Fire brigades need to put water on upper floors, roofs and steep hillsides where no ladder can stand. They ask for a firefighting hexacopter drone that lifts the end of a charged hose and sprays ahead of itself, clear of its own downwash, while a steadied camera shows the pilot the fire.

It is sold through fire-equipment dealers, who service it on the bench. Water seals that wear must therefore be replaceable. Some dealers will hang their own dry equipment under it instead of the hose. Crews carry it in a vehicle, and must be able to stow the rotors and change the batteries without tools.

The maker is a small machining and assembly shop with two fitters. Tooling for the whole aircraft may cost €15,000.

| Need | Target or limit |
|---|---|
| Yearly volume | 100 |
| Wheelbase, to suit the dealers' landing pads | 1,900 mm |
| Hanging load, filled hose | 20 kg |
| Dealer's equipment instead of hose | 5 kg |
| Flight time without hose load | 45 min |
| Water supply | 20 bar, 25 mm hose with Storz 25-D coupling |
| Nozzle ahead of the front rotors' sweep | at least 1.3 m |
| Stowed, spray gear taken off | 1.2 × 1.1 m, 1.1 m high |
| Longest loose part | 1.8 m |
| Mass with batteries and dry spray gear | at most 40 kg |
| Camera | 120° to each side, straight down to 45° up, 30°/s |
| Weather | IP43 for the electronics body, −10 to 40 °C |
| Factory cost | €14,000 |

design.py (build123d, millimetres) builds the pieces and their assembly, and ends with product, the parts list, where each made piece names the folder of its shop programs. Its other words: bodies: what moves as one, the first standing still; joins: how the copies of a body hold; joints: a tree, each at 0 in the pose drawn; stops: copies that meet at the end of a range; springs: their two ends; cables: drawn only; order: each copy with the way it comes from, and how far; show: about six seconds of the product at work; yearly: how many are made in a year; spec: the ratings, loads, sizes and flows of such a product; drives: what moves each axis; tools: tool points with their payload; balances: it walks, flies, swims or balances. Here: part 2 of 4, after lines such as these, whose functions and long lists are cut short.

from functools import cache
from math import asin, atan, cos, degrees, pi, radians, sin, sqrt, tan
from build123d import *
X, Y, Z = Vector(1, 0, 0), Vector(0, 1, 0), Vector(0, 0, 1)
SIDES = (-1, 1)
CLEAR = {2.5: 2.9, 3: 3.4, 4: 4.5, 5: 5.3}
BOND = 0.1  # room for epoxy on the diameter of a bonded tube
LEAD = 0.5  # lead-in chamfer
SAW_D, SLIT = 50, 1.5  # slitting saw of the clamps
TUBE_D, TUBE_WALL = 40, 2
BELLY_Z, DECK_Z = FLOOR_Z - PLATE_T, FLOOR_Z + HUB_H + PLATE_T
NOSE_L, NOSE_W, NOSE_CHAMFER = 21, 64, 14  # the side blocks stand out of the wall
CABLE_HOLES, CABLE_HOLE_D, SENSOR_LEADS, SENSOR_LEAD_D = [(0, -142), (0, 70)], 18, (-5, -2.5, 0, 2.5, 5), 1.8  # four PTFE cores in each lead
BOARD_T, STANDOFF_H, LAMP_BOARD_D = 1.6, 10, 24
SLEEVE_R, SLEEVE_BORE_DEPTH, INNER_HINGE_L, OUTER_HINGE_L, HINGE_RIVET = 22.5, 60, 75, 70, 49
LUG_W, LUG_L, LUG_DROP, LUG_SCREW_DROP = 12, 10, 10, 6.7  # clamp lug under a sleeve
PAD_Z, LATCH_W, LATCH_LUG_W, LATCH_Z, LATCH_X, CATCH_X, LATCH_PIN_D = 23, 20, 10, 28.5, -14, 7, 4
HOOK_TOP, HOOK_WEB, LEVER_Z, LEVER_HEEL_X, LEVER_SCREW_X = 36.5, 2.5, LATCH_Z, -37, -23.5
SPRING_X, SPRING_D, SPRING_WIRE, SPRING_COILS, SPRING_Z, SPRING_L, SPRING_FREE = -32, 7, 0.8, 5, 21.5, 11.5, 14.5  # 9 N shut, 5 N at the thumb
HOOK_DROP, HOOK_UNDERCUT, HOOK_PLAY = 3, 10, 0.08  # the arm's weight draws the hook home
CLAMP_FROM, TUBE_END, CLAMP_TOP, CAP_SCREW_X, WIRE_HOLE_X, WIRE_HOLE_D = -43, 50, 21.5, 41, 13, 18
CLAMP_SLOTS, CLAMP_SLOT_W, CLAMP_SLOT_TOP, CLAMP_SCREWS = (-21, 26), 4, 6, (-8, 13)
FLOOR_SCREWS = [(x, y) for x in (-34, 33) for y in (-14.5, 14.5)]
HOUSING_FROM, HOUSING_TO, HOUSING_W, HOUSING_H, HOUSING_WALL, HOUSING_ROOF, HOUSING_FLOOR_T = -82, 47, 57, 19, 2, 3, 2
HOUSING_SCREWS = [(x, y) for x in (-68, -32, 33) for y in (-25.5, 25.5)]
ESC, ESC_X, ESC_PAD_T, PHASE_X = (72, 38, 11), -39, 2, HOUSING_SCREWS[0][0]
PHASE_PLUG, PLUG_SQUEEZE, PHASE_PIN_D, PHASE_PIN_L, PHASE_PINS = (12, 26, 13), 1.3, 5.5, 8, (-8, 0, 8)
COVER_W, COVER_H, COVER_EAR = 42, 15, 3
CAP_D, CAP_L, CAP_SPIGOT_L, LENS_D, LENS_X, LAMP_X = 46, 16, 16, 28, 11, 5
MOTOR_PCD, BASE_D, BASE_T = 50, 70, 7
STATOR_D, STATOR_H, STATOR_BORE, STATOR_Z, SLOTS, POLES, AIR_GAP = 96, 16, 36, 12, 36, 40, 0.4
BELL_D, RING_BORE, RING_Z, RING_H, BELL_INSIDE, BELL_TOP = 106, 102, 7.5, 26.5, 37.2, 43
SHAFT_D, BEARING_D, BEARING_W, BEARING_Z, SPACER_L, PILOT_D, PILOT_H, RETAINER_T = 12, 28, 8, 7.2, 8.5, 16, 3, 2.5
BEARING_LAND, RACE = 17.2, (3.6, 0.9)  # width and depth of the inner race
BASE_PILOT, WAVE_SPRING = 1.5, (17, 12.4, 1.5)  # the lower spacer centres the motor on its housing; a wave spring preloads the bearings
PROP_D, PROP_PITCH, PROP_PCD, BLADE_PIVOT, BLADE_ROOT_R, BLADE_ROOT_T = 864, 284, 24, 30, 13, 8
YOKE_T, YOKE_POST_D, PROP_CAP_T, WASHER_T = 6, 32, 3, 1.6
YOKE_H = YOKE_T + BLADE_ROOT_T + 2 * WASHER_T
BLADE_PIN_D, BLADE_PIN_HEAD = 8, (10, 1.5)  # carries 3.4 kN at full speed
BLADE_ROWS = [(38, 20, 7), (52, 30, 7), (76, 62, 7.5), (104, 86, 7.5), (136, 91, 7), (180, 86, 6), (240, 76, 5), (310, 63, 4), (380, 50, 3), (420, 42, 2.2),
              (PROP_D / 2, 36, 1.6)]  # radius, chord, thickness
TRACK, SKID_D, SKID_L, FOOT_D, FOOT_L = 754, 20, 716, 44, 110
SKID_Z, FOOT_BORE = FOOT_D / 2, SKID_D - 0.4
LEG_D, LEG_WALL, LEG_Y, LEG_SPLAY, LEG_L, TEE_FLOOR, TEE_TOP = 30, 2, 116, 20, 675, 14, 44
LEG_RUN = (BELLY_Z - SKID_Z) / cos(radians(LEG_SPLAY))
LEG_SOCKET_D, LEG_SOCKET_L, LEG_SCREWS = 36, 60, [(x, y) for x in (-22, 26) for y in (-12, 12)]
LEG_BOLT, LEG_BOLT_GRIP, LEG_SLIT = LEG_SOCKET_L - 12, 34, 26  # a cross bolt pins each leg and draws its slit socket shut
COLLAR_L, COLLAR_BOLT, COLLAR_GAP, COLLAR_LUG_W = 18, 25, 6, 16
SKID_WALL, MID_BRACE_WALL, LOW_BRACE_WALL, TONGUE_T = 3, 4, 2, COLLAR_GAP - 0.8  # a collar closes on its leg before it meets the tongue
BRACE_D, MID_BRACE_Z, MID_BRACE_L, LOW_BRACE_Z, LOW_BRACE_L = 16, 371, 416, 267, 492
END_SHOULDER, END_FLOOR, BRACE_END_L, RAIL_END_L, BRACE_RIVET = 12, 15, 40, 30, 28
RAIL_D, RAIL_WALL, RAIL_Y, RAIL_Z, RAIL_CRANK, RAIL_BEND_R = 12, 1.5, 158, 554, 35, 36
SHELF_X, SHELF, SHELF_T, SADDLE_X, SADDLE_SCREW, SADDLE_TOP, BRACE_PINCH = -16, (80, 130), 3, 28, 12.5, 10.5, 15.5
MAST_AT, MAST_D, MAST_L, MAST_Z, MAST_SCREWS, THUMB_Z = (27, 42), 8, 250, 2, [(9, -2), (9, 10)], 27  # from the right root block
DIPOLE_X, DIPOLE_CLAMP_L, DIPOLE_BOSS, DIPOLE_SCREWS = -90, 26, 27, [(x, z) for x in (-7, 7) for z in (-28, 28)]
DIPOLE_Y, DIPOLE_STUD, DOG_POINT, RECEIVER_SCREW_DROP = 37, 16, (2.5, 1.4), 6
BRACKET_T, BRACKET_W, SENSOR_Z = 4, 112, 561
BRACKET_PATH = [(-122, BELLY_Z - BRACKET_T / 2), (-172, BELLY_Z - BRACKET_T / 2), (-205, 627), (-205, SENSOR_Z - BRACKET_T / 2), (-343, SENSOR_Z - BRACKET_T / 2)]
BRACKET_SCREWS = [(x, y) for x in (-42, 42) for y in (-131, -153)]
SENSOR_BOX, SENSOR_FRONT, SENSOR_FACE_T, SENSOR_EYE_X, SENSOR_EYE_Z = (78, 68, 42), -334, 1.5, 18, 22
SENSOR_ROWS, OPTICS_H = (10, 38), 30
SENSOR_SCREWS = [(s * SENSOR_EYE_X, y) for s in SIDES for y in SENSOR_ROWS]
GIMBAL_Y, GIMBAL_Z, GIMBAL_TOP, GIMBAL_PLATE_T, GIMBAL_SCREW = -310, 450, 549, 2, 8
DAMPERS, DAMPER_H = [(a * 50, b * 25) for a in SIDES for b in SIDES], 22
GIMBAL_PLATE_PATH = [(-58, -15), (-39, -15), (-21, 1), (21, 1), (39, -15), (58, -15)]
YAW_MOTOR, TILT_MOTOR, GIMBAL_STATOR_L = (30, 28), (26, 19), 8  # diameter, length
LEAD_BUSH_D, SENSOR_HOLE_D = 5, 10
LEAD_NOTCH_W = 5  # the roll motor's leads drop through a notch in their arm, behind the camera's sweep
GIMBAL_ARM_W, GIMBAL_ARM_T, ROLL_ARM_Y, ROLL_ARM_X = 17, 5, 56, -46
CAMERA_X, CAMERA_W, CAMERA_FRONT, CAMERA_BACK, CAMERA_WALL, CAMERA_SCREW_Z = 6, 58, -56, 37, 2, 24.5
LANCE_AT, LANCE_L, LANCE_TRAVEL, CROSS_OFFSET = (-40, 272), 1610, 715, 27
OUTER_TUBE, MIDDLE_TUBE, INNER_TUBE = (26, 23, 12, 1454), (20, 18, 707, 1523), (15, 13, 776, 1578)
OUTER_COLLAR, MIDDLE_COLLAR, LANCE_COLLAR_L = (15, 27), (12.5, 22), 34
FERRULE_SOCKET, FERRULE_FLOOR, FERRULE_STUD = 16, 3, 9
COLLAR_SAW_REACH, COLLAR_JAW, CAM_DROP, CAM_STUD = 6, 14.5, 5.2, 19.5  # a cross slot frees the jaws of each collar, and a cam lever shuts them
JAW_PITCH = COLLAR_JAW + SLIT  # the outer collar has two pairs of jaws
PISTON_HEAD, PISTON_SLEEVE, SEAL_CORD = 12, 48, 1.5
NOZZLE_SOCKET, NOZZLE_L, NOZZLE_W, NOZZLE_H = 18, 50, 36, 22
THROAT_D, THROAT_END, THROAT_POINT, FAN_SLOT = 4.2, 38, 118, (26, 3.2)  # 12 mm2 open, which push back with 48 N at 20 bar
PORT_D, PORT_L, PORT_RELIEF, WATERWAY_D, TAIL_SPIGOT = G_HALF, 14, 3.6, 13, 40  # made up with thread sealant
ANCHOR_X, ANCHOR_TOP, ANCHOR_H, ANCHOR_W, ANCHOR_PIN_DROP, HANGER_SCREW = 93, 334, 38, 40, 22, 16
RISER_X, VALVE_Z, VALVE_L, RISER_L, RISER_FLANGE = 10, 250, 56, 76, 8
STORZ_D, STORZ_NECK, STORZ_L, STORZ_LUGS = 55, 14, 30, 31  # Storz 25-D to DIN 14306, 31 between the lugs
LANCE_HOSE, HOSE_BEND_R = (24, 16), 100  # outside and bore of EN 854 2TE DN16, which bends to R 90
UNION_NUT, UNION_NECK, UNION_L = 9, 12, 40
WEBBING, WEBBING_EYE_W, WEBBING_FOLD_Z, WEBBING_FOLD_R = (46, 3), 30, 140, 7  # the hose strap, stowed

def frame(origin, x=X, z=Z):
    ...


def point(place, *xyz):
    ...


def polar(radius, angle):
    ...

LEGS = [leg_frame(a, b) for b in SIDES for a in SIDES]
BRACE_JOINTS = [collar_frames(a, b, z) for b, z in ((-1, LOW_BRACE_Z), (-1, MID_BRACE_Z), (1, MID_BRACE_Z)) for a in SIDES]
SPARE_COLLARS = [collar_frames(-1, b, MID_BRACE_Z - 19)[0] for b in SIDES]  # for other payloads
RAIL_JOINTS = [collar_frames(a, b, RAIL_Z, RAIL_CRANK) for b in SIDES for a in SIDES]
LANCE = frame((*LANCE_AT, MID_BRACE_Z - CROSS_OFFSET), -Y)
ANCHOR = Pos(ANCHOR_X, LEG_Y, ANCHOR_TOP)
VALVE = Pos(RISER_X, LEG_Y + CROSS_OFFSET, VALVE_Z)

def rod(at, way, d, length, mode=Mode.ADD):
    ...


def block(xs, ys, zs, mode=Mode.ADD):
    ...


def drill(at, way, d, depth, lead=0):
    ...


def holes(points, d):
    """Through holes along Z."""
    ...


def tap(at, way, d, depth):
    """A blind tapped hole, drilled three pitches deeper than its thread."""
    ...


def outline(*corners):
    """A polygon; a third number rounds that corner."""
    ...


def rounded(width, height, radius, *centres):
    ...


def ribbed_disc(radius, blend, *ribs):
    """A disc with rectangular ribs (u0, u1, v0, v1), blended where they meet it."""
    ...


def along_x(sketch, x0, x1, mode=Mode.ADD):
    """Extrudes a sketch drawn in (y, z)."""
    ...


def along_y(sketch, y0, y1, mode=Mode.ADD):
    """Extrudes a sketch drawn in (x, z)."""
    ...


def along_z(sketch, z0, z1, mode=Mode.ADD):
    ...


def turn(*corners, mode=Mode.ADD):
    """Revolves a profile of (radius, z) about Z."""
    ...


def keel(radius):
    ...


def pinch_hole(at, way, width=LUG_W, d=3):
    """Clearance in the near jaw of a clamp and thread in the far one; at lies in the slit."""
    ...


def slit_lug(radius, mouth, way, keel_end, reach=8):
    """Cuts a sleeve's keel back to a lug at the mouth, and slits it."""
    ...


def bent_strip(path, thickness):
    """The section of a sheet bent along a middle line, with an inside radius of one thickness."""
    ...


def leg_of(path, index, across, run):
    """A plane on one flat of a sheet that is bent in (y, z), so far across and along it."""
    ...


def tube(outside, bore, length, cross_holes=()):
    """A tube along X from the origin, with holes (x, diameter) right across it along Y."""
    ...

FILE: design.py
@cache
def make_latch_hook():
    """A channel over both lugs. Its undercut notch drops over the catch pin, and lets go only with the arm lifted; the ramp of its nose lifts it as the arm comes up."""
    low, r = LATCH_Z - HOOK_DROP, LATCH_PIN_D / 2
    tip = LATCH_X + sqrt((CATCH_X - LATCH_X + r + HOOK_PLAY) ** 2 - HOOK_DROP ** 2)
    root = tip + (HOOK_DROP + r) * tan(radians(HOOK_UNDERCUT))
    side = outline((-27, HOOK_TOP, 2), (-27, 29), (LATCH_X - 3, PAD_Z + 1.3, 3), (CATCH_X - 3.2, low), (CATCH_X - 3.2, LATCH_Z + r, 1.7), (root, LATCH_Z + r, 1.7),
                   (tip, low), (CATCH_X + 5, low), (CATCH_X + 10, 32, 2), (CATCH_X + 8, HOOK_TOP, 3))
    with BuildPart() as piece:
        along_y(side, -LATCH_W / 2, LATCH_W / 2)
        block((-30, 20), (-LATCH_LUG_W / 2 - 0.2, LATCH_LUG_W / 2 + 0.2), (0, HOOK_TOP - HOOK_WEB), Mode.SUBTRACT)
        drill((LATCH_X, -LATCH_W / 2, LATCH_Z), Y, LATCH_PIN_D + 0.1, LATCH_W)
        drill((LEVER_SCREW_X, 0, HOOK_TOP), -Z, CLEAR[3], HOOK_WEB)
    return piece.part


@cache
def make_latch_lever():
    seat = HOOK_TOP - HOOK_WEB
    side = outline((-27.1, LEVER_Z), (-27.1, seat), (-33, seat, 3.2), (-41, 42, 10), (-50, 43.5, 1), (-50.4, 41, 1), (-42.3, 39.5, 8), (-37.5, 34.5, 3.2),
                   (LEVER_HEEL_X, LEVER_Z))
    with BuildPart() as piece:
        along_y(side, -8, 8)
        block((-28, -20), (-LATCH_LUG_W / 2 - 0.1, LATCH_LUG_W / 2 + 0.1), (LEVER_Z, seat))
        drill((LEVER_SCREW_X, 0, seat), -Z, 3, seat - LEVER_Z)
        drill((SPRING_X, 0, LEVER_Z), Z, SPRING_D + 0.8, SPRING_Z + SPRING_L - LEVER_Z)
    return piece.part


@cache
def make_latch_spring():
    return make_ring(SPRING_D, SPRING_D - 2 * SPRING_WIRE, SPRING_L)


# Motor mounts


@cache
def make_motor_clamp():
    top, low = -SLEEVE_R - 0.3, -SLEEVE_R - LUG_DROP - 5
    with BuildPart() as piece:
        along_x(ribbed_disc(SLEEVE_R, 6.5, keel(SLEEVE_R), (-18, 18, 0, CLAMP_TOP + 2)), CLAMP_FROM, TUBE_END)
        block((CLAMP_FROM, TUBE_END), (-SLEEVE_R, SLEEVE_R), (CLAMP_TOP, 30), Mode.SUBTRACT)
        for x, s in zip(CLAMP_SLOTS, SIDES):
            along_y(outline((x - 5 * s, low), (x - 5 * s, top, 4.5), (x + 40 * s, top), (x + 40 * s, low)), -SLEEVE_R, SLEEVE_R, Mode.SUBTRACT)
            block((x - CLAMP_SLOT_W / 2, x + CLAMP_SLOT_W / 2), (-30, 30), (low, CLAMP_SLOT_TOP), Mode.SUBTRACT)
        drill((CLAMP_FROM, 0, 0), X, TUBE_D + BOND, TUBE_END - CLAMP_FROM, LEAD)
        block((CLAMP_FROM, TUBE_END), (-SLIT / 2, SLIT / 2), (low, 0), Mode.SUBTRACT)
        for x in CLAMP_SCREWS:
            pinch_hole((x, 0, -SLEEVE_R - LUG_SCREW_DROP), Y)
        for x in (*CLAMP_SCREWS, CAP_SCREW_X):
            drill((x, -SLEEVE_R, 0), Y, CLEAR[3], 2 * SLEEVE_R)
        for x, y in FLOOR_SCREWS:
            drill((x, y, CLAMP_TOP), -Z, 3, 11)
        drill((WIRE_HOLE_X, 0, 0), Z, WIRE_HOLE_D, CLAMP_TOP)
    return piece.part


def housing_plan(inset=0):
    a, b, w, c = HOUSING_FROM + inset, HOUSING_TO - inset, HOUSING_W / 2 - inset, 4
    return outline((a + c, -w), (b - c, -w), (b, c - w), (b, w - c), (b - c, w), (a + c, w), (a, w - c), (a, c - w))


@cache
def make_housing_floor():
    with BuildPart() as piece:
        along_z(housing_plan(), 0, HOUSING_FLOOR_T)
        holes(HOUSING_SCREWS + FLOOR_SCREWS, CLEAR[3])
        drill((WIRE_HOLE_X, 0), Z, WIRE_HOLE_D + 0.2, HOUSING_FLOOR_T)
    return piece.part


@cache
def make_controller_housing():
    w, boss = HOUSING_W / 2 - HOUSING_WALL, HOUSING_W / 2 - 7
    flank = [(HOUSING_FROM + HOUSING_WALL, w, 5)]
    for x in sorted({x for x, _ in HOUSING_SCREWS}):
        flank += [(x - 4.5, w, 3.2), (x - 2.5, boss, 2), (x + 2.5, boss, 2), (x + 4.5, w, 3.2)]
    flank.append((HOUSING_TO - HOUSING_WALL, w, 5))
    with BuildPart() as piece:
        along_z(housing_plan(), 0, HOUSING_H)
        along_z(outline(*flank, *[(x, -y, r) for x, y, r in flank[::-1]]), 0, HOUSING_H - HOUSING_ROOF, Mode.SUBTRACT)
        along_z(rounded(PHASE_PLUG[0] + 1, PHASE_PLUG[1] + 1, 3.2, (PHASE_X, 0)), 0, HOUSING_H, Mode.SUBTRACT)
        drill((0, 0, HOUSING_H), -Z, BEARING_D + 0.1, BASE_PILOT + 0.2)
        for x, y in HOUSING_SCREWS[:2]:
            tap((x, y, HOUSING_H), -Z, 3, 6)
        for at in HOUSING_SCREWS:
            tap(at, Z, 3, 8)
        with PolarLocations(MOTOR_PCD / 2, 4, 45):
            Hole(CLEAR[4] / 2)
    return piece.part


@cache
def make_phase_lead_cover():
    """The raised end of the housing. It presses the flange of the motor's plug on the roof."""
    roof = PHASE_PLUG[2] - PLUG_SQUEEZE
    with BuildPart() as piece:
        along_y(outline((-14, 0), (13, 0), (13, 10, 2), (8, COVER_H, 2), (-14, COVER_H, 3)), -COVER_W / 2, COVER_W / 2)
        along_z(rounded(12, HOUSING_W + 1, 3), 0, COVER_EAR)
        along_y(outline((-11, 0), (14, 0), (14, 7), (12, 7), (7, roof), (-11, roof)), 4 - COVER_W / 2, COVER_W / 2 - 4, Mode.SUBTRACT)
        for _, y in HOUSING_SCREWS[:2]:
            drill((0, y), Z, CLEAR[3], COVER_EAR)
    return piece.part


@cache
def make_phase_plug():
    """Moulded on the stator's leads. It hangs through the roof, and meets the controller's pins as the housing is shut."""
    length, width, top = PHASE_PLUG
    foot = ESC_PAD_T + ESC[2] + 0.5 - HOUSING_H
    with BuildPart() as piece:
        along_z(rounded(length, width, 3), foot, top)
        along_z(rounded(length + 7, width + 7, 4), 0, 1)
        for y in PHASE_PINS:
            drill((0, y, foot), Z, PHASE_PIN_D, PHASE_PIN_L)
    return piece.part


@cache
def make_speed_controller():
    with BuildPart() as piece:
        along_z(rounded(*ESC[:2], 3), 0, ESC[2])
        for y in PHASE_PINS:
            rod((PHASE_X - ESC_X, y, ESC[2]), Z, PHASE_PIN_D, PHASE_PIN_L)
    return piece.part


@cache
def make_thermal_pad():
    with BuildPart() as piece:
        along_z(rounded(ESC[0] - 4, 22, 2), 0, ESC_PAD_T)
    return piece.part


@cache
def make_end_cap():
    r, eye = CAP_D / 2, -30
    with BuildPart() as piece:
        along_x(ribbed_disc(r, 3.2, (-9, 9, eye - 6, 0)), 0, CAP_L - 4)
        along_y(outline((0, r), (0, eye - 6, 5.9), (CAP_L - 4, eye - 6, 5.9), (CAP_L - 4, r)), -r, r, Mode.INTERSECT)
        add(Solid.make_cone(r - 1, r - 5, 4, Plane.YZ.offset(CAP_L - 4)))
        for angle in (-30, 30, 90, 150, 210):
            flute = polar(r + 2, angle)
            drill((3, flute.X, flute.Y), X, 9, CAP_L)
        rod((0, 0, 0), -X, TUBE_D - 2 * TUBE_WALL - 0.2, CAP_SPIGOT_L)
        chamfer(piece.edges().sort_by(Axis.X)[0], LEAD)
        drill((-CAP_SPIGOT_L, 0, 0), X, 25, CAP_SPIGOT_L + LAMP_X - 2)
        drill((CAP_L, 0, 0), -X, LENS_D, CAP_L - LENS_X, LEAD)
        drill((CAP_L, 0, 0), -X, LAMP_BOARD_D + 0.5, CAP_L - LAMP_X)
        drill((CAP_L, 0, 0), -X, 14, CAP_L)
        drill((CAP_SCREW_X - TUBE_END, -r, 0), Y, 3, CAP_D)
        drill((CAP_L / 2 - 2, -9, eye), Y, 5, 18)
    return piece.part


@cache
def make_lamp_board():
    with BuildPart() as piece:
        rod((0, 0, 0), Z, LAMP_BOARD_D, BOARD_T)
    return piece.part


@cache
def make_lamp_lens():
    r = (LENS_D - BOND) / 2
    with BuildPart() as piece:
        turn((0, 0), (r, 0), (r, 2), (9, 2), (5, 5, 6), (0, 5))
    return piece.part


# Motors and propellers


@cache
def make_motor_base():
    seat, lip, neck = (BEARING_D + 0.02) / 2, BEARING_Z + 2 * BEARING_W + SPACER_L, (STATOR_BORE - 0.04) / 2
    with BuildPart() as piece:
        turn((seat + LEAD, 0), (BASE_D / 2, 0), (BASE_D / 2, BASE_T), (21, BASE_T), (21, STATOR_Z), (neck, STATOR_Z), (neck, lip + 2 - LEAD), (neck - LEAD, lip + 2),
             (seat - 2, lip + 2), (seat - 2, lip), (seat, lip), (seat, LEAD))
        with PolarLocations(MOTOR_PCD / 2, 4, 45):
            Hole(2)
        with PolarLocations(BASE_D / 2, 18):
            Hole(3.3)
    return piece.part


@cache
def make_stator():
    """A laminated core with 36 wound teeth on a spoked carrier, and the terminal of its three phases."""
    r = STATOR_D / 2
    with BuildPart() as piece:
        with BuildSketch():
            Circle(r)
            with PolarLocations(r - 5, SLOTS, 180 / SLOTS):
                Rectangle(14, 2, mode=Mode.SUBTRACT)
            with PolarLocations(26.5, 8):
                Circle(5.5, mode=Mode.SUBTRACT)
            Circle(STATOR_BORE / 2, mode=Mode.SUBTRACT)
        extrude(amount=STATOR_H)
        with BuildSketch(Plane.XY.offset(-2.5)):
            with PolarLocations(r - 6.5, SLOTS):
                Rectangle(9, 6.2)
        extrude(amount=STATOR_H + 5)
        block((-44, -38), (-9, 9), (-11.5, -2))
    return piece.part


@cache
def make_magnet_ring():
    bore = STATOR_D / 2 + AIR_GAP
    with BuildPart() as piece:
        with BuildSketch():
            Circle((RING_BORE - 0.06) / 2)
            Circle(bore, mode=Mode.SUBTRACT)
            with PolarLocations(bore, POLES):
                Rectangle(3.6, 1.2, mode=Mode.SUBTRACT)
        extrude(amount=STATOR_H + 1)
    return piece.part


@cache
def make_ring(outside, bore, height):
    with BuildPart() as piece:
        rod((0, 0, 0), Z, outside, height)
        drill((0, 0, 0), Z, bore, height)
    return piece.part


@cache
def make_bearing_ring(side):
    """The outer ring (1) with its row of balls, or the inner ring (-1) with the groove that they run in."""
    seat, land = (BEARING_D if side > 0 else SHAFT_D) / 2, BEARING_LAND / 2 + side * 0.02
    low = (BEARING_W - RACE[0]) / 2 + side * 0.01
    with BuildPart() as piece:
        turn((seat, 0), (land, 0), (land, low), (land - RACE[1], low), (land - RACE[1], BEARING_W - low), (land, BEARING_W - low), (land, BEARING_W), (seat, BEARING_W))
    return piece.part


def make_flux_ring():
    return make_ring(BELL_D, RING_BORE, RING_H)


def make_shaft_spacer():
    return make_ring(17, SHAFT_D + 0.1, BELL_INSIDE - BEARING_Z - 2 * BEARING_W - SPACER_L - WAVE_SPRING[2])


def make_bearing_spacer():
    return make_ring(BEARING_D - 0.06, 24, SPACER_L)


def make_shaft_retainer():
    return make_ring(16.5, CLEAR[5], RETAINER_T)


@cache
def make_motor_bell():
    r, spigot, rim = BELL_D / 2, (RING_BORE - 0.04) / 2, RING_Z + RING_H
    with BuildPart() as piece:
        turn((SHAFT_D / 2, BELL_INSIDE), (30, BELL_INSIDE), (49, rim), (49, rim - 4), (spigot - LEAD, rim - 4), (spigot, rim - 4 + LEAD), (spigot, rim), (r, rim),
             (r, rim + 1.5),
             (r - 2, rim + 3.5), (21, BELL_TOP), (SHAFT_D / 2 + LEAD, BELL_TOP), (SHAFT_D / 2, BELL_TOP - LEAD))
        with PolarLocations(PROP_PCD / 2, 4, 45):
            Hole(2)
    return piece.part


@cache
def make_motor_shaft():
    r, tight, end = (SHAFT_D - 0.01) / 2, (SHAFT_D + 0.05) / 2, BEARING_Z  # g6: the inner rings slide under the wave spring
    with BuildPart() as piece:
        turn((0, end), (r - LEAD, end), (r, end + LEAD), (r, BELL_INSIDE - 0.5), (tight, BELL_INSIDE), (tight, BELL_TOP), (PILOT_D / 2 - 0.03, BELL_TOP),
             (PILOT_D / 2 - 0.03, BELL_TOP + PILOT_H - LEAD), (PILOT_D / 2 - LEAD, BELL_TOP + PILOT_H), (0, BELL_TOP + PILOT_H))
        tap((0, 0, end), Z, 5, 12)
    return piece.part


def prop_plate(thickness):
    along_z(ribbed_disc(18, 6.5, (-BLADE_PIVOT, BLADE_PIVOT, -12, 12)), 0, thickness)
    for s in SIDES:
        rod((s * BLADE_PIVOT, 0), Z, 24, thickness)
        drill((s * BLADE_PIVOT, 0), Z, BLADE_PIN_D, thickness)


@cache
def make_propeller_yoke():
    with BuildPart() as piece:
        prop_plate(YOKE_T)
        for s in SIDES:
            drill((s * BLADE_PIVOT, 0), Z, BLADE_PIN_HEAD[0] + 1, BLADE_PIN_HEAD[1])
        rod((0, 0, 0), Z, YOKE_POST_D, YOKE_H)
        drill((0, 0, 0), Z, PILOT_D, YOKE_H, LEAD)
        with PolarLocations(PROP_PCD / 2, 4, 45):
            Hole(CLEAR[4] / 2)
    return piece.part


@cache
def make_propeller_cap():
    with BuildPart() as piece:
        prop_plate(PROP_CAP_T)
        Hole(5)
        along_z(rounded(6, 11, 2.7, *[(s * 18, 0) for s in SIDES]), 0, PROP_CAP_T, Mode.SUBTRACT)
        with PolarLocations(PROP_PCD / 2, 4, 45):
            Hole(CLEAR[4] / 2)
    return piece.part


@cache
def make_blade_pin():
    """Pressed up through the yoke. It ends under the cap's top, so that its screw sets the blade's friction."""
    (head, high), tight, r, top = BLADE_PIN_HEAD, (BLADE_PIN_D + 0.04) / 2, (BLADE_PIN_D - 0.04) / 2, YOKE_H + PROP_CAP_T - 0.5
    with BuildPart() as piece:
        turn((0, 0), (head / 2, 0), (head / 2, high), (tight, high), (tight, YOKE_T), (r, YOKE_T + 0.5), (r, top - 0.3), (r - 0.3, top), (0, top))
        tap((0, 0, top), -Z, 5, 9)
    return piece.part


def blade_section(radius, chord, thickness):
    """A cambered aerofoil at its pitch angle, the leading edge toward +Y. Toward the root it lies down and fills out."""
    grown = min((radius - BLADE_ROWS[0][0]) / (BLADE_ROWS[2][0] - BLADE_ROWS[0][0]), 1)
    angle, nose = grown * min(degrees(atan(PROP_PITCH / (2 * pi * radius))), 13), 0.5 - 0.14 * grown
    plane = Plane((radius - BLADE_PIVOT, 0, 0), x_dir=(0, cos(radians(angle)), sin(radians(angle))), z_dir=X)
    points = []
    for k in range(13):
        u = (k / 6 - 1) ** 2
        half = thickness * 1.3 * sqrt(u) * (1 - u) + 0.3 * u
        points.append(plane.from_local_coords(((nose - u) * chord, grown * 0.14 * chord * u * (1 - u) + (half if k < 6 else -half))))
    return Face(Wire([Edge.make_spline(points, parameters=list(range(13))), Edge.make_line(points[-1], points[0])]))


@cache
def make_blade(hand):
    """hand: 1 turns anticlockwise seen from above, -1 clockwise."""
    with BuildPart() as piece:
        loft([blade_section(*row) for row in BLADE_ROWS])
        Cylinder(BLADE_ROOT_R, BLADE_ROOT_T, rotation=(0, 0, 180))
        Hole(BLADE_PIN_D / 2)
        if hand < 0:
            mirror(about=Plane.XZ, mode=Mode.REPLACE)
    return piece.part


# Landing gear


LEG_WAY = Vector(sin(radians(LEG_SPLAY)), 0, -cos(radians(LEG_SPLAY)))


@cache
def make_leg_socket():
    r, flange, shoulder = LEG_SOCKET_D / 2, 7, 18
    heel = LEG_WAY * shoulder + Y.cross(LEG_WAY) * (r + 0.5)
    toe = (shoulder - 32 * LEG_WAY.X) / LEG_WAY.Z
    with BuildPart() as piece:
        along_y(outline((-28, 0), (-28, -flange), (heel.X + (heel.Z + flange) * tan(radians(LEG_SPLAY)), -flange, 4.5), (heel.X, heel.Z), (32, toe), (32, 0)),
                -r - 0.5, r + 0.5)
        rod(LEG_WAY * (shoulder - 1), LEG_WAY, LEG_SOCKET_D, LEG_SOCKET_L - shoulder + 1)
        drill(LEG_WAY * LEG_SOCKET_L, -LEG_WAY, LEG_D + BOND, LEG_SOCKET_L - (LEG_RUN - TEE_FLOOR - LEG_L), LEAD)
        add(frame(LEG_WAY * LEG_SOCKET_L, Y, LEG_WAY) * Box(SLIT, 2 * LEG_SOCKET_D, 2 * LEG_SLIT, mode=Mode.PRIVATE), mode=Mode.SUBTRACT)
        for s in SIDES:
            drill(LEG_WAY * LEG_BOLT, Y * s, 4.2, r)
            drill(LEG_WAY * LEG_BOLT + Y * (s * LEG_BOLT_GRIP / 2), Y * s, 10, 2)
        for at in LEG_SCREWS:
            drill(at, -Z, 4, 11)
    return piece.part


@cache
def make_tube(outside, bore, length, cross_holes=()):
    with BuildPart() as piece:
        tube(outside, bore, length, cross_holes)
    return piece.part


def make_leg():
    """All four are drilled alike, for the socket's bolt and for three collars."""
    runs = [(at.position - LEGS[0].position).length for at in (BRACE_JOINTS[0][0], SPARE_COLLARS[0], BRACE_JOINTS[2][0])] + [LEG_RUN - LEG_BOLT]
    return make_tube(LEG_D, LEG_D - 2 * LEG_WALL, LEG_L, tuple((round(run - TEE_FLOOR, 1), 4.2) for run in runs))


def make_skid():
    return make_tube(SKID_D, SKID_D - 2 * SKID_WALL, SKID_L)


def brace(length, wall, joint):
    rivet = round(length / 2 - abs(point(joint[1], 0, 0, BRACE_RIVET).X), 2)
    return make_tube(BRACE_D, BRACE_D - 2 * wall, length, ((rivet, 3.1), (length - rivet, 3.1)))


def make_low_brace():
    return brace(LOW_BRACE_L, LOW_BRACE_WALL, BRACE_JOINTS[0])


def make_middle_brace():
    return brace(MID_BRACE_L, MID_BRACE_WALL, BRACE_JOINTS[2])


@cache
def make_skid_tee():
    r = LEG_SOCKET_D / 2 - 0.5
    with BuildPart() as piece:
        rod((0, 0, -15), Z, 2 * r, TEE_TOP + 15)
        along_y(outline((-26.5, TEE_TOP), (-10, -13, 13), (10, -13, 13), (26.5, TEE_TOP)), -r - 1, r + 1, Mode.INTERSECT)
        drill((0, 0, TEE_TOP), -Z, LEG_D + BOND, TEE_TOP - TEE_FLOOR, LEAD)
        drill((0, -r - 1, 0), Y, SKID_D + BOND, 2 * r + 2)
    return piece.part


@cache
def make_foot():
    bore = FOOT_BORE / 2
    with BuildPart() as piece:
        turn((bore, 0), (FOOT_D / 2, 0, 6), (FOOT_D / 2, FOOT_L, 6), (bore, FOOT_L))
    return piece.part


@cache
def make_leg_collar():
    with BuildPart() as piece:
        along_z(ribbed_disc(LEG_D / 2 + 2.5, 3.2, (0, COLLAR_BOLT + 6, -COLLAR_LUG_W / 2, COLLAR_LUG_W / 2)), -COLLAR_L / 2, COLLAR_L / 2)
        drill((0, 0, COLLAR_L / 2), -Z, LEG_D + BOND, COLLAR_L, LEAD)
        block((0, 2 * COLLAR_BOLT), (-COLLAR_GAP / 2, COLLAR_GAP / 2), (-COLLAR_L, COLLAR_L), Mode.SUBTRACT)
        pinch_hole((COLLAR_BOLT, 0, 0), Y, COLLAR_LUG_W, 4)
        for s in SIDES:
            block((-10, 10), (s * LEG_BOLT_GRIP / 2, s * LEG_D), (-COLLAR_L, COLLAR_L), Mode.SUBTRACT)
            drill((0, 0, 0), Y * s, CLEAR[4], LEG_D)
    return piece.part


def tube_end(tube_d, length):
    """A socket along Z with a flat tongue, about its bolt."""
    r = tube_d / 2 + 2
    turn((0, -5.5), (5, -5.5), (6, -4.5), (6, END_SHOULDER), (r - 1, END_SHOULDER), (r, END_SHOULDER + 1), (r, length), (0, length))
    drill((0, 0, length), -Z, tube_d + BOND, length - END_FLOOR, LEAD)
    for s in SIDES:
        block((s * TONGUE_T / 2, s * 7), (-7, 7), (-6, END_SHOULDER), Mode.SUBTRACT)
    drill((-6, 0, 0), X, 4.1, 12)


@cache
def make_brace_end():
    with BuildPart() as piece:
        tube_end(BRACE_D, BRACE_END_L)
        drill((-BRACE_D, 0, BRACE_RIVET), X, 3.1, 2 * BRACE_D)
    return piece.part


@cache
def make_rail_end():
    with BuildPart() as piece:
        tube_end(RAIL_D, RAIL_END_L)
    return piece.part


def rail_path():
    """The corners of a payload rail's middle line, about the middle of its straight."""
    end = point(RAIL_JOINTS[3][1], 0, 0, END_FLOOR + 0.5)
    drop = RAIL_Y - end.Y
    corner = end.X - drop / tan(radians(RAIL_CRANK))
    return [(-end.X, -drop), (-corner, 0), (corner, 0), (end.X, -drop)]


def swept_tube(path, outside, bore):
    with BuildPart() as piece:
        with BuildSketch(Plane(path @ 0, z_dir=path % 0)):
            Circle(outside / 2)
            Circle(bore / 2, mode=Mode.SUBTRACT)
        sweep(path=path)
    return piece.part


@cache
def make_payload_rail():
    with BuildLine() as path:
        FilletPolyline(*rail_path(), radius=RAIL_BEND_R)
    return swept_tube(path.wire(), RAIL_D, RAIL_D - 2 * RAIL_WALL)


@cache
def make_payload_shelf():
    with BuildPart() as piece:
        along_z(rounded(*SHELF, 5, (0, SHELF[1] / 2 - 18)), 0, SHELF_T)
        along_z(rounded(17, 32, 6, *[(x, y) for x in (-24, 0, 24) for y in (38, 86)]), 0, SHELF_T, Mode.SUBTRACT)
        with GridLocations(2 * SADDLE_X, 2 * SADDLE_SCREW, 2, 2):
            Hole(CLEAR[3] / 2)
    return piece.part


@cache
def make_shelf_saddle():
    half = [(16.5, SADDLE_TOP), (16.5, -2), (LUG_W / 2, -10, 3.2), (LUG_W / 2, -BRACE_PINCH - 3.5)]
    with BuildPart() as piece:
        along_x(outline(*half, *[(-c[0], *c[1:]) for c in half[::-1]]), -5, 5)
        drill((5, 0, 0), -X, BRACE_D + BOND, 10, LEAD)
        block((-5, 5), (-SLIT / 2, SLIT / 2), (-25, 0), Mode.SUBTRACT)
        pinch_hole((0, 0, -BRACE_PINCH), Y)
        for s in SIDES:
            tap((0, s * SADDLE_SCREW, SADDLE_TOP), -Z, 3, 7)
    return piece.part


# Antennas


@cache
def make_mast_foot():
    x, y = MAST_AT
    back = NOSE_W / 2
    with BuildPart() as piece:
        along_z(outline((4, back), (x + 9, back, 8), (x + 9, y + 9, 8), (x - 9, y + 9, 8), (x - 9, back + 5, 3.2), (4, back + 5)), -7, 15)
        rod((x, y, 15), Z, 16, 22)
        drill((x, y, 37), -Z, MAST_D + BOND, 37 - MAST_Z, LEAD)
        drill((x, y, -7), Z, 5, 10)
        drill((x, y, THUMB_Z), X, 4, 8)
        for u, v in MAST_SCREWS:
            drill((u, back, v), Y, CLEAR[3], 5)
    return piece.part


@cache
def make_mast():
    """Two holes in line take the points of the thumb screw and the receiver's screw, so that the compass faces one way only."""
    with BuildPart() as piece:
        tube(MAST_D, MAST_D - 3, MAST_L)
        drill((THUMB_Z - MAST_Z, 0, 0), Z, DOG_POINT[0] + 0.1, MAST_D)
        drill((MAST_L - RECEIVER_SCREW_DROP, 0, 0), Z, 3.1, MAST_D)
    return piece.part


@cache
def make_thumb_screw():
    with BuildPart() as piece:
        turn((0, -6), (2, -6), (2, 0), (7, 0, 1), (7, 5, 1), (0, 5))
        rod((0, 0, -6), -Z, *DOG_POINT)
    return piece.part


@cache
def make_satellite_receiver():
    with BuildPart() as piece:
        turn((0, -12), (6, -12), (8, 0, 3), (31, 0, 3), (31, 14, 6), (12, 18, 30), (0, 18))
        drill((0, 0, -12), Z, MAST_D + BOND, 12)
        drill((0, 0, -RECEIVER_SCREW_DROP), X, 3, 9)
    return piece.part


def antenna_half(screw_d, *boss):
    along_x(ribbed_disc(23.5, 3.2, (-6, 6, -31.5, 31.5), *boss), -DIPOLE_CLAMP_L / 2, DIPOLE_CLAMP_L / 2)
    block((-20, 20), (-30, 0.5), (-40, 40), Mode.SUBTRACT)
    drill((-20, 0, 0), X, TUBE_D, 40)
    for x, z in DIPOLE_SCREWS:
        drill((x, 0, z), Y, screw_d, 6)


@cache
def make_antenna_clamp():
    with BuildPart() as piece:
        antenna_half(3, (0, DIPOLE_BOSS, -7, 7))
        drill((0, 0, 0), Y, 6, DIPOLE_BOSS)
    return piece.part


@cache
def make_antenna_clamp_cap():
    with BuildPart() as piece:
        antenna_half(CLEAR[3])
    return piece.part


@cache
def make_dipole():
    with BuildPart() as piece:
        turn((0, 7), (6, 7, 3), (6, -100), (3, -135), (2.5, -188, 2), (0, -188))
        rod((0, 0, 0), -Y, 9, 6.5)
        rod((0, 0, 0), -Y, 6, DIPOLE_STUD)
    return piece.part


# Sensors and gimbal


@cache
def make_sensor_bracket():
    w, shelf = BRACKET_W / 2, SENSOR_Z - BRACKET_T
    with BuildPart() as piece:
        along_x(bent_strip(BRACKET_PATH, BRACKET_T), -w, w)
        for s in SIDES:
            for index, across, run, size in ((1, 27, 16, (28, 6, 2.9)), (1, 30, 41, (32, 28, 4)), (2, 29, 20, (34, 11, 5)), (2, 29, 42, (34, 11, 5))):
                extrude(leg_of(BRACKET_PATH, index, s * across, run) * rounded(*size), BRACKET_T, both=True, mode=Mode.SUBTRACT)
            along_z(rounded(36, 54, 6, (s * w, GIMBAL_Y + 60)), shelf, SENSOR_Z, Mode.SUBTRACT)
            along_z(rounded(36, 34, 6, (s * w, GIMBAL_Y)), shelf, SENSOR_Z, Mode.SUBTRACT)
        for x, y in BRACKET_SCREWS:
            drill((x, y, BELLY_Z), -Z, CLEAR[4], BRACKET_T)
        drill((*CABLE_HOLES[0], BELLY_Z), -Z, CABLE_HOLE_D + 6, BRACKET_T)
        for x, y in [(x, y + GIMBAL_Y) for x, y in DAMPERS] + [(x, y + SENSOR_FRONT) for x, y in SENSOR_SCREWS]:
            drill((x, y, shelf), Z, CLEAR[3], BRACKET_T)
        drill((0, GIMBAL_Y, shelf), Z, SENSOR_HOLE_D, BRACKET_T)
    return piece.part

@cache
def make_sensor_housing():
    w, depth, h = SENSOR_BOX
    with BuildPart() as piece:
        along_y(rounded(w, h, 4, (0, h / 2)), 0, depth)
        along_y(rounded(w - 4, h - 4, 2, (0, h / 2)), 0, depth - 2, Mode.SUBTRACT)
        for s in SIDES:  # ledges that the two units are screwed down on
            block((s * 10, s * 26), (0, depth - 1), (1.5, SENSOR_EYE_Z - OPTICS_H / 2))
        for at in SENSOR_SCREWS:
            drill(at, Z, CLEAR[3], SENSOR_EYE_Z)
        drill((0, GIMBAL_Y - SENSOR_FRONT), Z, SENSOR_HOLE_D, 2)
        drill((0, depth, SENSOR_EYE_Z), -Y, CABLE_HOLE_D, 2)
    return piece.part


@cache
def make_bracket_grommet():
    with BuildPart() as piece:
        rod((0, 0, 0), Z, SENSOR_HOLE_D + 1, BRACKET_T)
        holes([(s * (SENSOR_LEAD_D / 2 + 0.1), 0) for s in SIDES], SENSOR_LEAD_D)
    return piece.part


@cache
def make_sensor_face():
    w, _, h = SENSOR_BOX
    with BuildPart() as piece:
        along_z(rounded(w, h, 4, (0, h / 2)), 0, SENSOR_FACE_T)
        drill((-SENSOR_EYE_X, SENSOR_EYE_Z), Z, 29.5, SENSOR_FACE_T)
        drill((SENSOR_EYE_X, SENSOR_EYE_Z), Z, 10.5, SENSOR_FACE_T)
    return piece.part


@cache
def make_optical_unit(width, lens, proud):
    """A rangefinder or camera module with its lens along +Z."""
    with BuildPart() as piece:
        block((-width / 2, width / 2), (-OPTICS_H / 2, OPTICS_H / 2), (-48, -1))
        for row in SENSOR_ROWS:
            drill((0, -OPTICS_H / 2, -row), Y, 3, 5)
        turn((0, -1), (lens / 2, -1), (lens / 2, proud), (lens * 0.4, proud), (lens * 0.4, proud - 1.5), (0, proud - 0.2))
    return piece.part


@cache
def make_damper():
    with BuildPart() as piece:
        turn((0, 0), (7, 0), (7, 3), (4.5, 4.5), (9, DAMPER_H / 2, 7), (4.5, DAMPER_H - 4.5), (7, DAMPER_H - 3), (7, DAMPER_H), (1.5, DAMPER_H),
             (1.5, DAMPER_H + 10), (0, DAMPER_H + 10))
        drill((0, 0, 0), Z, 3, 6)
    return piece.part


@cache
def make_gimbal_plate():
    """Its wings run along Y here; it is fitted a quarter turn round."""
    with BuildPart() as piece:
        along_x(bent_strip(GIMBAL_PLATE_PATH, GIMBAL_PLATE_T), -32, 32)
        along_z(rounded(36, 88, 2, (0, -60), (0, 60)), -20, 5, Mode.SUBTRACT)
        for y, x in DAMPERS:
            drill((x, y, -20), Z, CLEAR[3], 10)
        for s in SIDES:
            drill((s * GIMBAL_SCREW, 0), Z, CLEAR[2.5], GIMBAL_PLATE_T)
        drill((0, 0), Z, 6, GIMBAL_PLATE_T)
    return piece.part


@cache
def make_gimbal_stator(d, length):
    """The fixed part of a hollow-shaft gimbal motor, on its mounting face."""
    with BuildPart() as piece:
        turn((2.5, 0), (d / 2, 0), (d / 2, GIMBAL_STATOR_L - 0.3), (d / 2 - 3, GIMBAL_STATOR_L - 0.3), (d / 2 - 3, length - 5), (2.5, length - 5))
        for s in SIDES:
            drill((s * GIMBAL_SCREW, 0), Z, 2.5, 5)
    return piece.part


@cache
def make_gimbal_rotor(d, length):
    with BuildPart() as piece:
        turn((2.5, length - 5), (d / 2 - 2.95, length - 5), (d / 2 - 2.95, GIMBAL_STATOR_L), (d / 2, GIMBAL_STATOR_L), (d / 2, length - 1), (d / 2 - 1, length),
             (2.5, length))
        for s in SIDES:
            drill((s * GIMBAL_SCREW, 0, length), -Z, 2.5, 4.6)
    return piece.part


def motor_seat(at, way, row, depth):
    """The holes for a gimbal motor's two screws and its lead."""
    drill(at, way, LEAD_BUSH_D, depth)
    for s in SIDES:
        drill(Vector(at) + row * (s * GIMBAL_SCREW), way, CLEAR[2.5], depth)


YAW_ARM_Z, YAW_ARM_Y = GIMBAL_TOP - YAW_MOTOR[1] - GIMBAL_Z, ROLL_ARM_Y + TILT_MOTOR[1]


@cache
def make_yaw_arm():
    y, z, t = YAW_ARM_Y, YAW_ARM_Z, GIMBAL_ARM_T
    with BuildPart() as piece:
        along_x(outline((-13, z), (-13, z - t), (y, z - t, 25), (y, -13), (y + t, -13), (y + t, z, 25 + t)), -GIMBAL_ARM_W / 2, GIMBAL_ARM_W / 2)
        motor_seat((0, 0, z), -Z, Y, t)
        motor_seat((0, y, 0), Y, Z, t)
    return piece.part


@cache
def make_roll_arm():
    x, y, t = ROLL_ARM_X, ROLL_ARM_Y, GIMBAL_ARM_T
    with BuildPart() as piece:
        along_z(outline((13, y), (x - t, y, 20 + t), (x - t, -13), (x, -13), (x, y - t, 20), (13, y - t)), -GIMBAL_ARM_W / 2, GIMBAL_ARM_W / 2)
        motor_seat((0, y, 0), -Y, X, t)
        block((-LEAD_NOTCH_W / 2, LEAD_NOTCH_W / 2), (y - t, y), (-GIMBAL_ARM_W / 2, LEAD_NOTCH_W / 2), Mode.SUBTRACT)
        motor_seat((x, 0, 0), -X, Y, t)
    return piece.part


CAMERA_BOSS_X = ROLL_ARM_X + TILT_MOTOR[1] - CAMERA_X


@cache
def make_camera_shell():
    r, wall = CAMERA_W / 2, CAMERA_WALL
    with BuildPart() as piece:
        for inset, mode in ((0, Mode.ADD), (wall, Mode.SUBTRACT)):
            w = CAMERA_W - 2 * inset
            rows = ((CAMERA_FRONT + 2 * inset, w - 2, 27 - inset), (-30, w, 18 - inset), (CAMERA_BACK, w, 18 - inset))
            loft([Plane.XZ.offset(-y) * rounded(size, size, corner) for y, size, corner in rows], ruled=True, mode=mode)
        drill((0, CAMERA_FRONT, 0), Y, 38, 2.5, 1)
        drill((0, CAMERA_FRONT, 0), Y, 33, 5)
        rod((CAMERA_BOSS_X, 0, 0), X, 21.5, wall - r - CAMERA_BOSS_X)
        motor_seat((CAMERA_BOSS_X, 0, 0), X, Y, 8)
        drill((r - wall, 0, 0), X, 21, wall)
        for s in SIDES:
            block((-3, 3), (CAMERA_BACK - 10, CAMERA_BACK), (s * 21.7, s * (r - 1)))
            drill((0, CAMERA_BACK, s * CAMERA_SCREW_Z), -Y, 1.7, 10)
    return piece.part


@cache
def make_camera_back():
    with BuildPart() as piece:
        along_y(rounded(CAMERA_W, CAMERA_W, 18), 0, CAMERA_WALL)
        for s in SIDES:
            drill((0, 0, s * CAMERA_SCREW_Z), Y, 2.5, CAMERA_WALL)
            drill((s * 14, 0, 0), Y, CLEAR[2.5], CAMERA_WALL)
    return piece.part


@cache
def make_camera_side_cap():
    with BuildPart() as piece:
        turn((8.5, -2), (10.3, -2), (10.3, 0), (14, 0), (13, 8, 2), (0, 8), (0, 6), (8.5, 6))
    return piece.part


@cache
def make_camera_block():
    with BuildPart() as piece:
        along_y(rounded(40, 42, 4), CAMERA_BACK - 70, CAMERA_BACK)
        rod((0, CAMERA_FRONT + 5, 0), Y, 34, 20)
        add(Solid.make_cone(14, 6, 4, Plane((0, CAMERA_FRONT + 5, 0), z_dir=Y)), mode=Mode.SUBTRACT)
        for s in SIDES:
            drill((s * 14, CAMERA_BACK, 0), -Y, 2.5, 6)
    return piece.part


@cache
def make_camera_window():
    with BuildPart() as piece:
        rod((0, 0, 0), Z, 37.4, 1.5)
    return piece.part


# Lance and hoses


@cache
def make_cross_clamp():
    """Clamps a brace along X, and a tube of the lance's size along Y above it."""
    small, large = BRACE_D / 2 + 3, OUTER_TUBE[0] / 2 + 3.5
    with BuildPart() as piece:
        along_y(Pos(0, CROSS_OFFSET) * ribbed_disc(large, 3.2, (-10, 10, -CROSS_OFFSET - small - 8, 0), (-LUG_W / 2, LUG_W / 2, 0, large + 8)), -small, small)
        for s in SIDES:
            along_x(outline((s * (small + 2), 0), (s * small, -3.5), (s * LUG_W / 2, -10.5, 3.2), (s * LUG_W / 2, -25), (s * (small + 2), -25)), -20, 20,
                    Mode.SUBTRACT)
        drill((10, 0, 0), -X, BRACE_D + BOND, 20, LEAD)
        drill((0, small, CROSS_OFFSET), -Y, OUTER_TUBE[0] + BOND, 2 * small, LEAD)
        block((-20, 20), (-SLIT / 2, SLIT / 2), (-25, 0), Mode.SUBTRACT)
        block((-SLIT / 2, SLIT / 2), (-20, 20), (CROSS_OFFSET, 60), Mode.SUBTRACT)
        for at, way in CROSS_SCREWS:
            pinch_hole(at, way)
    return piece.part


CROSS_SCREWS = [(Vector(0, 0, -BRACE_PINCH), Y), (Vector(0, 0, CROSS_OFFSET + 21), X)]


def lance_tube(outside, bore, start, end):
    return make_tube(outside, bore, end - start)


def make_outer_lance_tube():
    return lance_tube(*OUTER_TUBE)


def make_middle_lance_tube():
    return lance_tube(*MIDDLE_TUBE)


def make_inner_lance_tube():
    return lance_tube(*INNER_TUBE)


def seal_root(cylinder):
    return cylinder[1] - 1.6 * SEAL_CORD


def piston(cylinder, stage):
    """Bonded over a stage's rear end: it guides, carries the O-ring, and stops against the collar."""
    r, root, socket, bore = (cylinder[1] - 0.2) / 2, seal_root(cylinder) / 2, (stage[0] + BOND) / 2, WATERWAY_D / 2
    with BuildPart() as piece:
        turn((bore, -PISTON_HEAD), (r - LEAD, -PISTON_HEAD), (r, LEAD - PISTON_HEAD), (r, -7), (root, -7), (root, -5), (r, -5), (r, PISTON_SLEEVE),
             (socket, PISTON_SLEEVE), (socket, 0), (bore, 0))
    return piece.part


@cache
def make_middle_piston():
    return piston(OUTER_TUBE, MIDDLE_TUBE)


@cache
def make_inner_piston():
    return piston(MIDDLE_TUBE, INNER_TUBE)


@cache
def make_o_ring(bore):
    with BuildPart() as piece:
        Torus((bore + SEAL_CORD) / 2, SEAL_CORD / 2)
    return piece.part


def lance_ferrule(size, carrier):
    """Bonded over a tube's front end. Its coned mouth leads the next stage's O-ring in past the sawn edge."""
    radius, r, socket, bore, top = size[0], size[1] / 2, (carrier[0] + BOND) / 2, carrier[1] / 2, FERRULE_FLOOR + FERRULE_STUD
    with BuildPart() as piece:
        turn((socket + LEAD, -FERRULE_SOCKET), (radius, -FERRULE_SOCKET), (radius, FERRULE_FLOOR), (r - 0.7, FERRULE_FLOOR), (r - 0.7, FERRULE_FLOOR + 2),
             (r, FERRULE_FLOOR + 2), (r, top - 0.7), (r - 0.7, top), (bore + LEAD, top), (bore, top - 1.8), (bore, 0), (socket, 0), (socket, LEAD - FERRULE_SOCKET))
    return piece.part


@cache
def make_outer_lance_ferrule():
    return lance_ferrule(OUTER_COLLAR, OUTER_TUBE)


@cache
def make_middle_lance_ferrule():
    return lance_ferrule(MIDDLE_COLLAR, MIDDLE_TUBE)


def lance_collar(size, stage, jaws=1):
    """Screwed on a ferrule. With it undone, the stage comes out for a new O-ring."""
    (radius, screw), length = size, LANCE_COLLAR_L + (jaws - 1) * JAW_PITCH
    with BuildPart() as piece:
        along_x(ribbed_disc(radius, 3.2, keel(radius)), 0, length)
        slit_lug(radius, LANCE_COLLAR_L, 1, -10, COLLAR_SAW_REACH)  # the saw runs on through all jaws
        tap((0, 0, 0), X, screw, FERRULE_STUD + 1)
        drill((length, 0, 0), -X, stage[0] + BOND, length, LEAD)
        for jaw in range(jaws):
            end = LANCE_COLLAR_L + jaw * JAW_PITCH
            block((end - COLLAR_JAW - SLIT / 2, end - COLLAR_JAW + SLIT / 2), (-2 * radius, 2 * radius), (-2 * radius, 1), Mode.SUBTRACT)
            drill((end - LUG_L / 2, -LUG_W / 2, -radius - CAM_DROP), Y, CLEAR[5], LUG_W)
    return piece.part


@cache
def make_outer_lance_collar():
    return lance_collar(OUTER_COLLAR, MIDDLE_TUBE, 2)


@cache
def make_middle_lance_collar():
    return lance_collar(MIDDLE_COLLAR, INNER_TUBE)


@cache
def make_cam_lever():
    with BuildPart() as piece:  # stud, thrust washer and cam are drawn shut and as one
        turn((0, -CAM_STUD), (2.5, -CAM_STUD), (2.5, 0), (4.5, 0), (4.5, 2), (0, 2))
        rod((0, -4, 6.5), Y, 10, 8)
        along_y(outline((0, 7.5), (60, 8.5, 1), (60, 11, 1), (0, 11)), -4, 4)
    return piece.part


def nozzle_cone():
    socket, throat = (INNER_TUBE[0] + BOND) / 2, THROAT_D / 2
    with BuildPart() as cone:
        turn((socket + LEAD, 0), (10, 0), (10.5, 0.5), (10.5, 20), (NOZZLE_W / 2, NOZZLE_L - 3), (NOZZLE_W / 2, NOZZLE_L), (0, NOZZLE_L),
             (0, THROAT_END + throat / tan(radians(THROAT_POINT / 2))), (throat, THROAT_END), (throat, NOZZLE_SOCKET + 7), (WATERWAY_D / 2, NOZZLE_SOCKET),
             (socket, NOZZLE_SOCKET), (socket, LEAD))
    return cone.part


@cache
def make_nozzle():
    """A narrow flat fan: the slot cuts through the point of the throat, whose two remaining flanks pinch the jet, so that it spreads along the slot."""
    cone = nozzle_cone()
    with BuildPart() as piece:
        add(cone)
        with BuildSketch():
            SlotOverall(NOZZLE_W + 0.4, NOZZLE_H)
        extrude(amount=NOZZLE_L, mode=Mode.INTERSECT)
        for size, depth in (((NOZZLE_W - 6, NOZZLE_H - 6), 8), (FAN_SLOT, NOZZLE_L - THROAT_END + 0.5)):
            with BuildSketch(Plane.XY.offset(NOZZLE_L)):
                SlotOverall(*size)
            extrude(amount=-depth, mode=Mode.SUBTRACT)
    return piece.part


def port_stud():
    """A G1/2 stud under z = 0, with the 60 degree cone seat of ISO 8434-6."""
    r = PORT_D / 2
    return [(WATERWAY_D / 2, 2.6 - PORT_L), (WATERWAY_D / 2 + 1.5, -PORT_L), (r - 1.3, -PORT_L), (r, 1.3 - PORT_L), (r, -PORT_RELIEF), (9, -PORT_RELIEF), (9, 0)]


def spanner_flats(across, z0, z1):
    for s in SIDES:
        block((s * across / 2, s * across), (-across, across), (z0, z1), Mode.SUBTRACT)


@cache
def make_riser():
    """Its flange rests on a cross clamp; the valve hangs on its lower stud."""
    r, top = OUTER_TUBE[0] / 2, RISER_L + RISER_FLANGE
    with BuildPart() as piece:
        turn(*port_stud(), (r - LEAD, 0), (r, LEAD), (r, RISER_L), (15.5, RISER_L), (15.5, top), *[(x, top - z) for x, z in port_stud()[::-1]])
        spanner_flats(27, RISER_L, top)
    return piece.part


@cache
def make_lance_tail():
    """Bonded into the lance's rear end and flush with it, so that the lance draws out forward through its clamps."""
    r, spigot, shoulder = OUTER_TUBE[0] / 2 - 0.1, (OUTER_TUBE[1] - BOND) / 2, OUTER_TUBE[2]
    end = shoulder + TAIL_SPIGOT
    with BuildPart() as piece:
        turn(*port_stud(), (r - LEAD, 0), (r, LEAD), (r, shoulder), (spigot, shoulder), (spigot, end - LEAD), (spigot - LEAD, end), (WATERWAY_D / 2, end))
        spanner_flats(22, 0, 9)
    return piece.part


@cache
def make_anchor_block():
    """The strap's eye hangs in its slot, on the shank of the eye bolt."""
    slot = WEBBING_EYE_W + 2
    with BuildPart() as piece:
        along_z(rounded(64, ANCHOR_W, 5, (-7, 0)), -ANCHOR_H, 0)
        along_z(rounded(13, ANCHOR_W - 8, 4.5, (-29.5, 0)), -28, 0, Mode.SUBTRACT)
        drill((-29.5, 0, 0), -Z, 5, ANCHOR_H)  # drain
        along_z(rounded(slot, 20, 4.5), -ANCHOR_H, 8 - ANCHOR_PIN_DROP, Mode.SUBTRACT)
        drill((0, 0, -ANCHOR_PIN_DROP), X, 6.4, 25)
        drill((0, 0, -ANCHOR_PIN_DROP), -X, 6, 25)
        for s in SIDES:
            tap((s * HANGER_SCREW, 0, 0), -Z, 4, 9)
    return piece.part


@cache
def make_anchor_hanger():
    foot = ANCHOR_TOP - MID_BRACE_Z
    with BuildPart() as piece:
        along_x(ribbed_disc(BRACE_D / 2 + 3, 3.2, (-6, 6, foot, 19)), -21, 21)
        for s in SIDES:
            along_y(outline((s * 7, 25), (s * 7, foot + 5, 3.2), (s * 25, foot + 5), (s * 25, 25)), -15, 15, Mode.SUBTRACT)
            drill((s * HANGER_SCREW, 0, foot), Z, CLEAR[4], 5)
        drill((7, 0, 0), -X, BRACE_D + BOND, 14, LEAD)
        block((-10, 10), (-SLIT / 2, SLIT / 2), (0, 25), Mode.SUBTRACT)
        pinch_hole((0, 0, BRACE_PINCH), Y)
    return piece.part


@cache
def make_eye_bolt():
    with BuildPart() as piece:
        turn((0, -50), (3, -50), (3, 0), (7, 0), (5, 4), (0, 4))
        with Locations((0, 0, 12)):
            Torus(9, 2.2, rotation=(90, 0, 0))
    return piece.part


@cache
def make_water_valve():
    with BuildPart() as piece:
        along_z(rounded(30, 30, 6), 0, VALVE_L)
        rod((0, 0, VALVE_L / 2), -Y, 24, 22)
        along_y(rounded(44, 46, 6, (0, VALVE_L / 2)), -70, -22)
        drill((0, 0, 0), Z, WATERWAY_D, VALVE_L)
        drill((0, 0, 0), Z, PORT_D, PORT_L + 2)
        drill((0, 0, VALVE_L), -Z, PORT_D, PORT_L + 2)
    return piece.part


@cache
def make_supply_coupling():
    r, lug = STORZ_D / 2, STORZ_LUGS / 2
    with BuildPart() as piece:
        turn(*port_stud(), (14, 0), (14, STORZ_NECK - 6), (r, STORZ_NECK), (r, STORZ_L), (r - 4, STORZ_L), (r - 4, STORZ_L - 10), (lug, STORZ_L - 10), (lug, STORZ_L),
             (9, STORZ_L), (WATERWAY_D / 2, STORZ_NECK))
        claw = outline((lug - 1, STORZ_L - 11), (lug + 4, STORZ_L - 11), (lug + 4, STORZ_L + 5), (lug + 7, STORZ_L + 5), (lug + 7, STORZ_L + 9), (lug, STORZ_L + 9),
                       (lug, STORZ_L - 1), (lug - 1, STORZ_L - 1))
        for angle in (70, 250):
            revolve(Rot(0, 0, angle) * (Plane.XZ * claw), Axis.Z, 40)
    return piece.part


@cache
def make_hose_strap():
    """In use its cuff is closed round the supply hose, whose weight then hangs on the anchor. Stowed, it is folded up and closed round the coupling."""
    (width, t), r = WEBBING, WEBBING_FOLD_R
    eye, cuff = point(ANCHOR, 0, 0, -ANCHOR_PIN_DROP), point(VALVE, 0, 0, -STORZ_L)
    fold, front = Vector(eye.X, eye.Y, WEBBING_FOLD_Z), cuff - Y * (STORZ_D / 2 + t - 0.5)
    band, narrow = Face.make_rect(width, t), Face.make_rect(WEBBING_EYE_W, t)
    with BuildPart() as piece:
        rod(eye - X * WEBBING_EYE_W / 2, X, 6 + 2 * t, WEBBING_EYE_W)
        loft([Pos(eye) * narrow, Pos(eye - Z * 18) * narrow, Pos(eye - Z * 36) * band, Pos(fold) * band], ruled=True)
        revolve(Pos(fold) * band, Axis(fold - Y * r, -X), 180)
        loft([Pos(fold - Y * 2 * r) * band, Pos(front) * band, Pos(front + Z * (STORZ_L - STORZ_NECK)) * band], ruled=True)
        rod(cuff, Z, STORZ_D + 2 * t, STORZ_L - STORZ_NECK)
        drill(cuff, Z, STORZ_D, STORZ_L - STORZ_NECK)
        drill(eye - X * WEBBING_EYE_W / 2, X, 6, WEBBING_EYE_W)
    return piece.part


@cache
def make_lance_hose():
    """From the lance's tail, up and round behind the brace, and down onto the riser."""
    end, straight = point(VALVE, 0, 0, VALVE_L + RISER_L + RISER_FLANGE + PORT_L + UNION_NECK) - LANCE.position, UNION_L - UNION_NECK + 5
    start, back, top = PORT_L + UNION_NECK, PORT_L + UNION_NECK + straight, end.Z + straight + HOSE_BEND_R
    with BuildLine() as path:
        Line((0, start, 0), (0, back, 0))
        TangentArc((0, back, 0), (end.X, back, top), tangent=Y)
        Line((end.X, back, top), (end.X, end.Y + HOSE_BEND_R, top))
        TangentArc((end.X, end.Y + HOSE_BEND_R, top), end + Z * straight, tangent=-Y)
        Line(end + Z * straight, end)
    return swept_tube(path.wire(), *LANCE_HOSE)


@cache
def make_hose_union():
    """From its stud's end face: a swivel nut, and the insert and ferrule that are crimped on the hose."""
    outside, bore = (d / 2 for d in LANCE_HOSE)
    with BuildPart() as piece:  # as one piece and without its serrations
        with BuildSketch(Plane.XY.offset(-UNION_NUT)):
            RegularPolygon(13.5, 6, major_radius=False)
        extrude(amount=UNION_NUT + 6)
        turn((0, 6), (9, 6), (9, UNION_NECK - 2), (outside + 1.5, UNION_NECK - 2), (outside + 1.5, UNION_L), (outside - 0.6, UNION_L), (outside - 0.6, UNION_NECK),
             (bore + 0.1, UNION_NECK), (bore + 0.1, UNION_L), (0, UNION_L))
        drill((0, 0, 0), -Z, PORT_D, UNION_NUT)
        drill((0, 0, 0), Z, WATERWAY_D, UNION_L)
    return piece.part


# Standard parts

CAP_HEADS = {3: (5.5, 3, 2.5), 4: (7, 4, 3)}  # ISO 4762: across, high, key
BUTTON_HEADS = {2.5: (4.7, 1.4, 1.5), 3: (5.7, 1.65, 2), 4: (7.6, 2.2, 2.5), 5: (9.5, 2.75, 3), 6: (10.5, 3.3, 4)}  # ISO 7380
PAN_HEADS = {2.2: (4.2, 1.8, 1.5)}
LOCKNUTS = {3: (5.5, 2.4, 4), 4: (7, 3.2, 5), 5: (8, 4.7, 6.2)}  # ISO 10511: across flats, hexagon, whole height


@cache
def make_screw(kind, d, length):
    across, high, key = {"ISO4762": CAP_HEADS, "ISO7380": BUTTON_HEADS, "TAPPING": PAN_HEADS}[kind][d]
    crown = [(across / 2, 0.9 * high), (0.45 * across, high)] if kind == "ISO4762" else [(across / 2, 0.2 * high), (0.3 * across, high)]
    with BuildPart() as piece:
        turn((0, -length), (d / 2, -length), (d / 2, 0), (across / 2, 0), *crown, (0, high))
        with BuildSketch(Plane.XY.offset(high)):
            RegularPolygon(key / 2, 6, major_radius=False)
        extrude(amount=-0.55 * high, mode=Mode.SUBTRACT)
    return piece.part


@cache
def make_pivot_screw():
    screw = make_screw("ISO7380", 5, 8)
    with BuildPart() as piece:
        add(screw)
        rod((0, 0, 0), Z, 11.8, 1)  # the flange of ISO 7380-2
    return piece.part


@cache
def make_locknut(d):
    across, hexagon, high = LOCKNUTS[d]
    with BuildPart() as piece:
        with BuildSketch():
            RegularPolygon(across / 2, 6, major_radius=False)
        extrude(amount=hexagon)
        rod((0, 0, 0), Z, 0.9 * across, high)
        Hole(d / 2)
    return piece.part
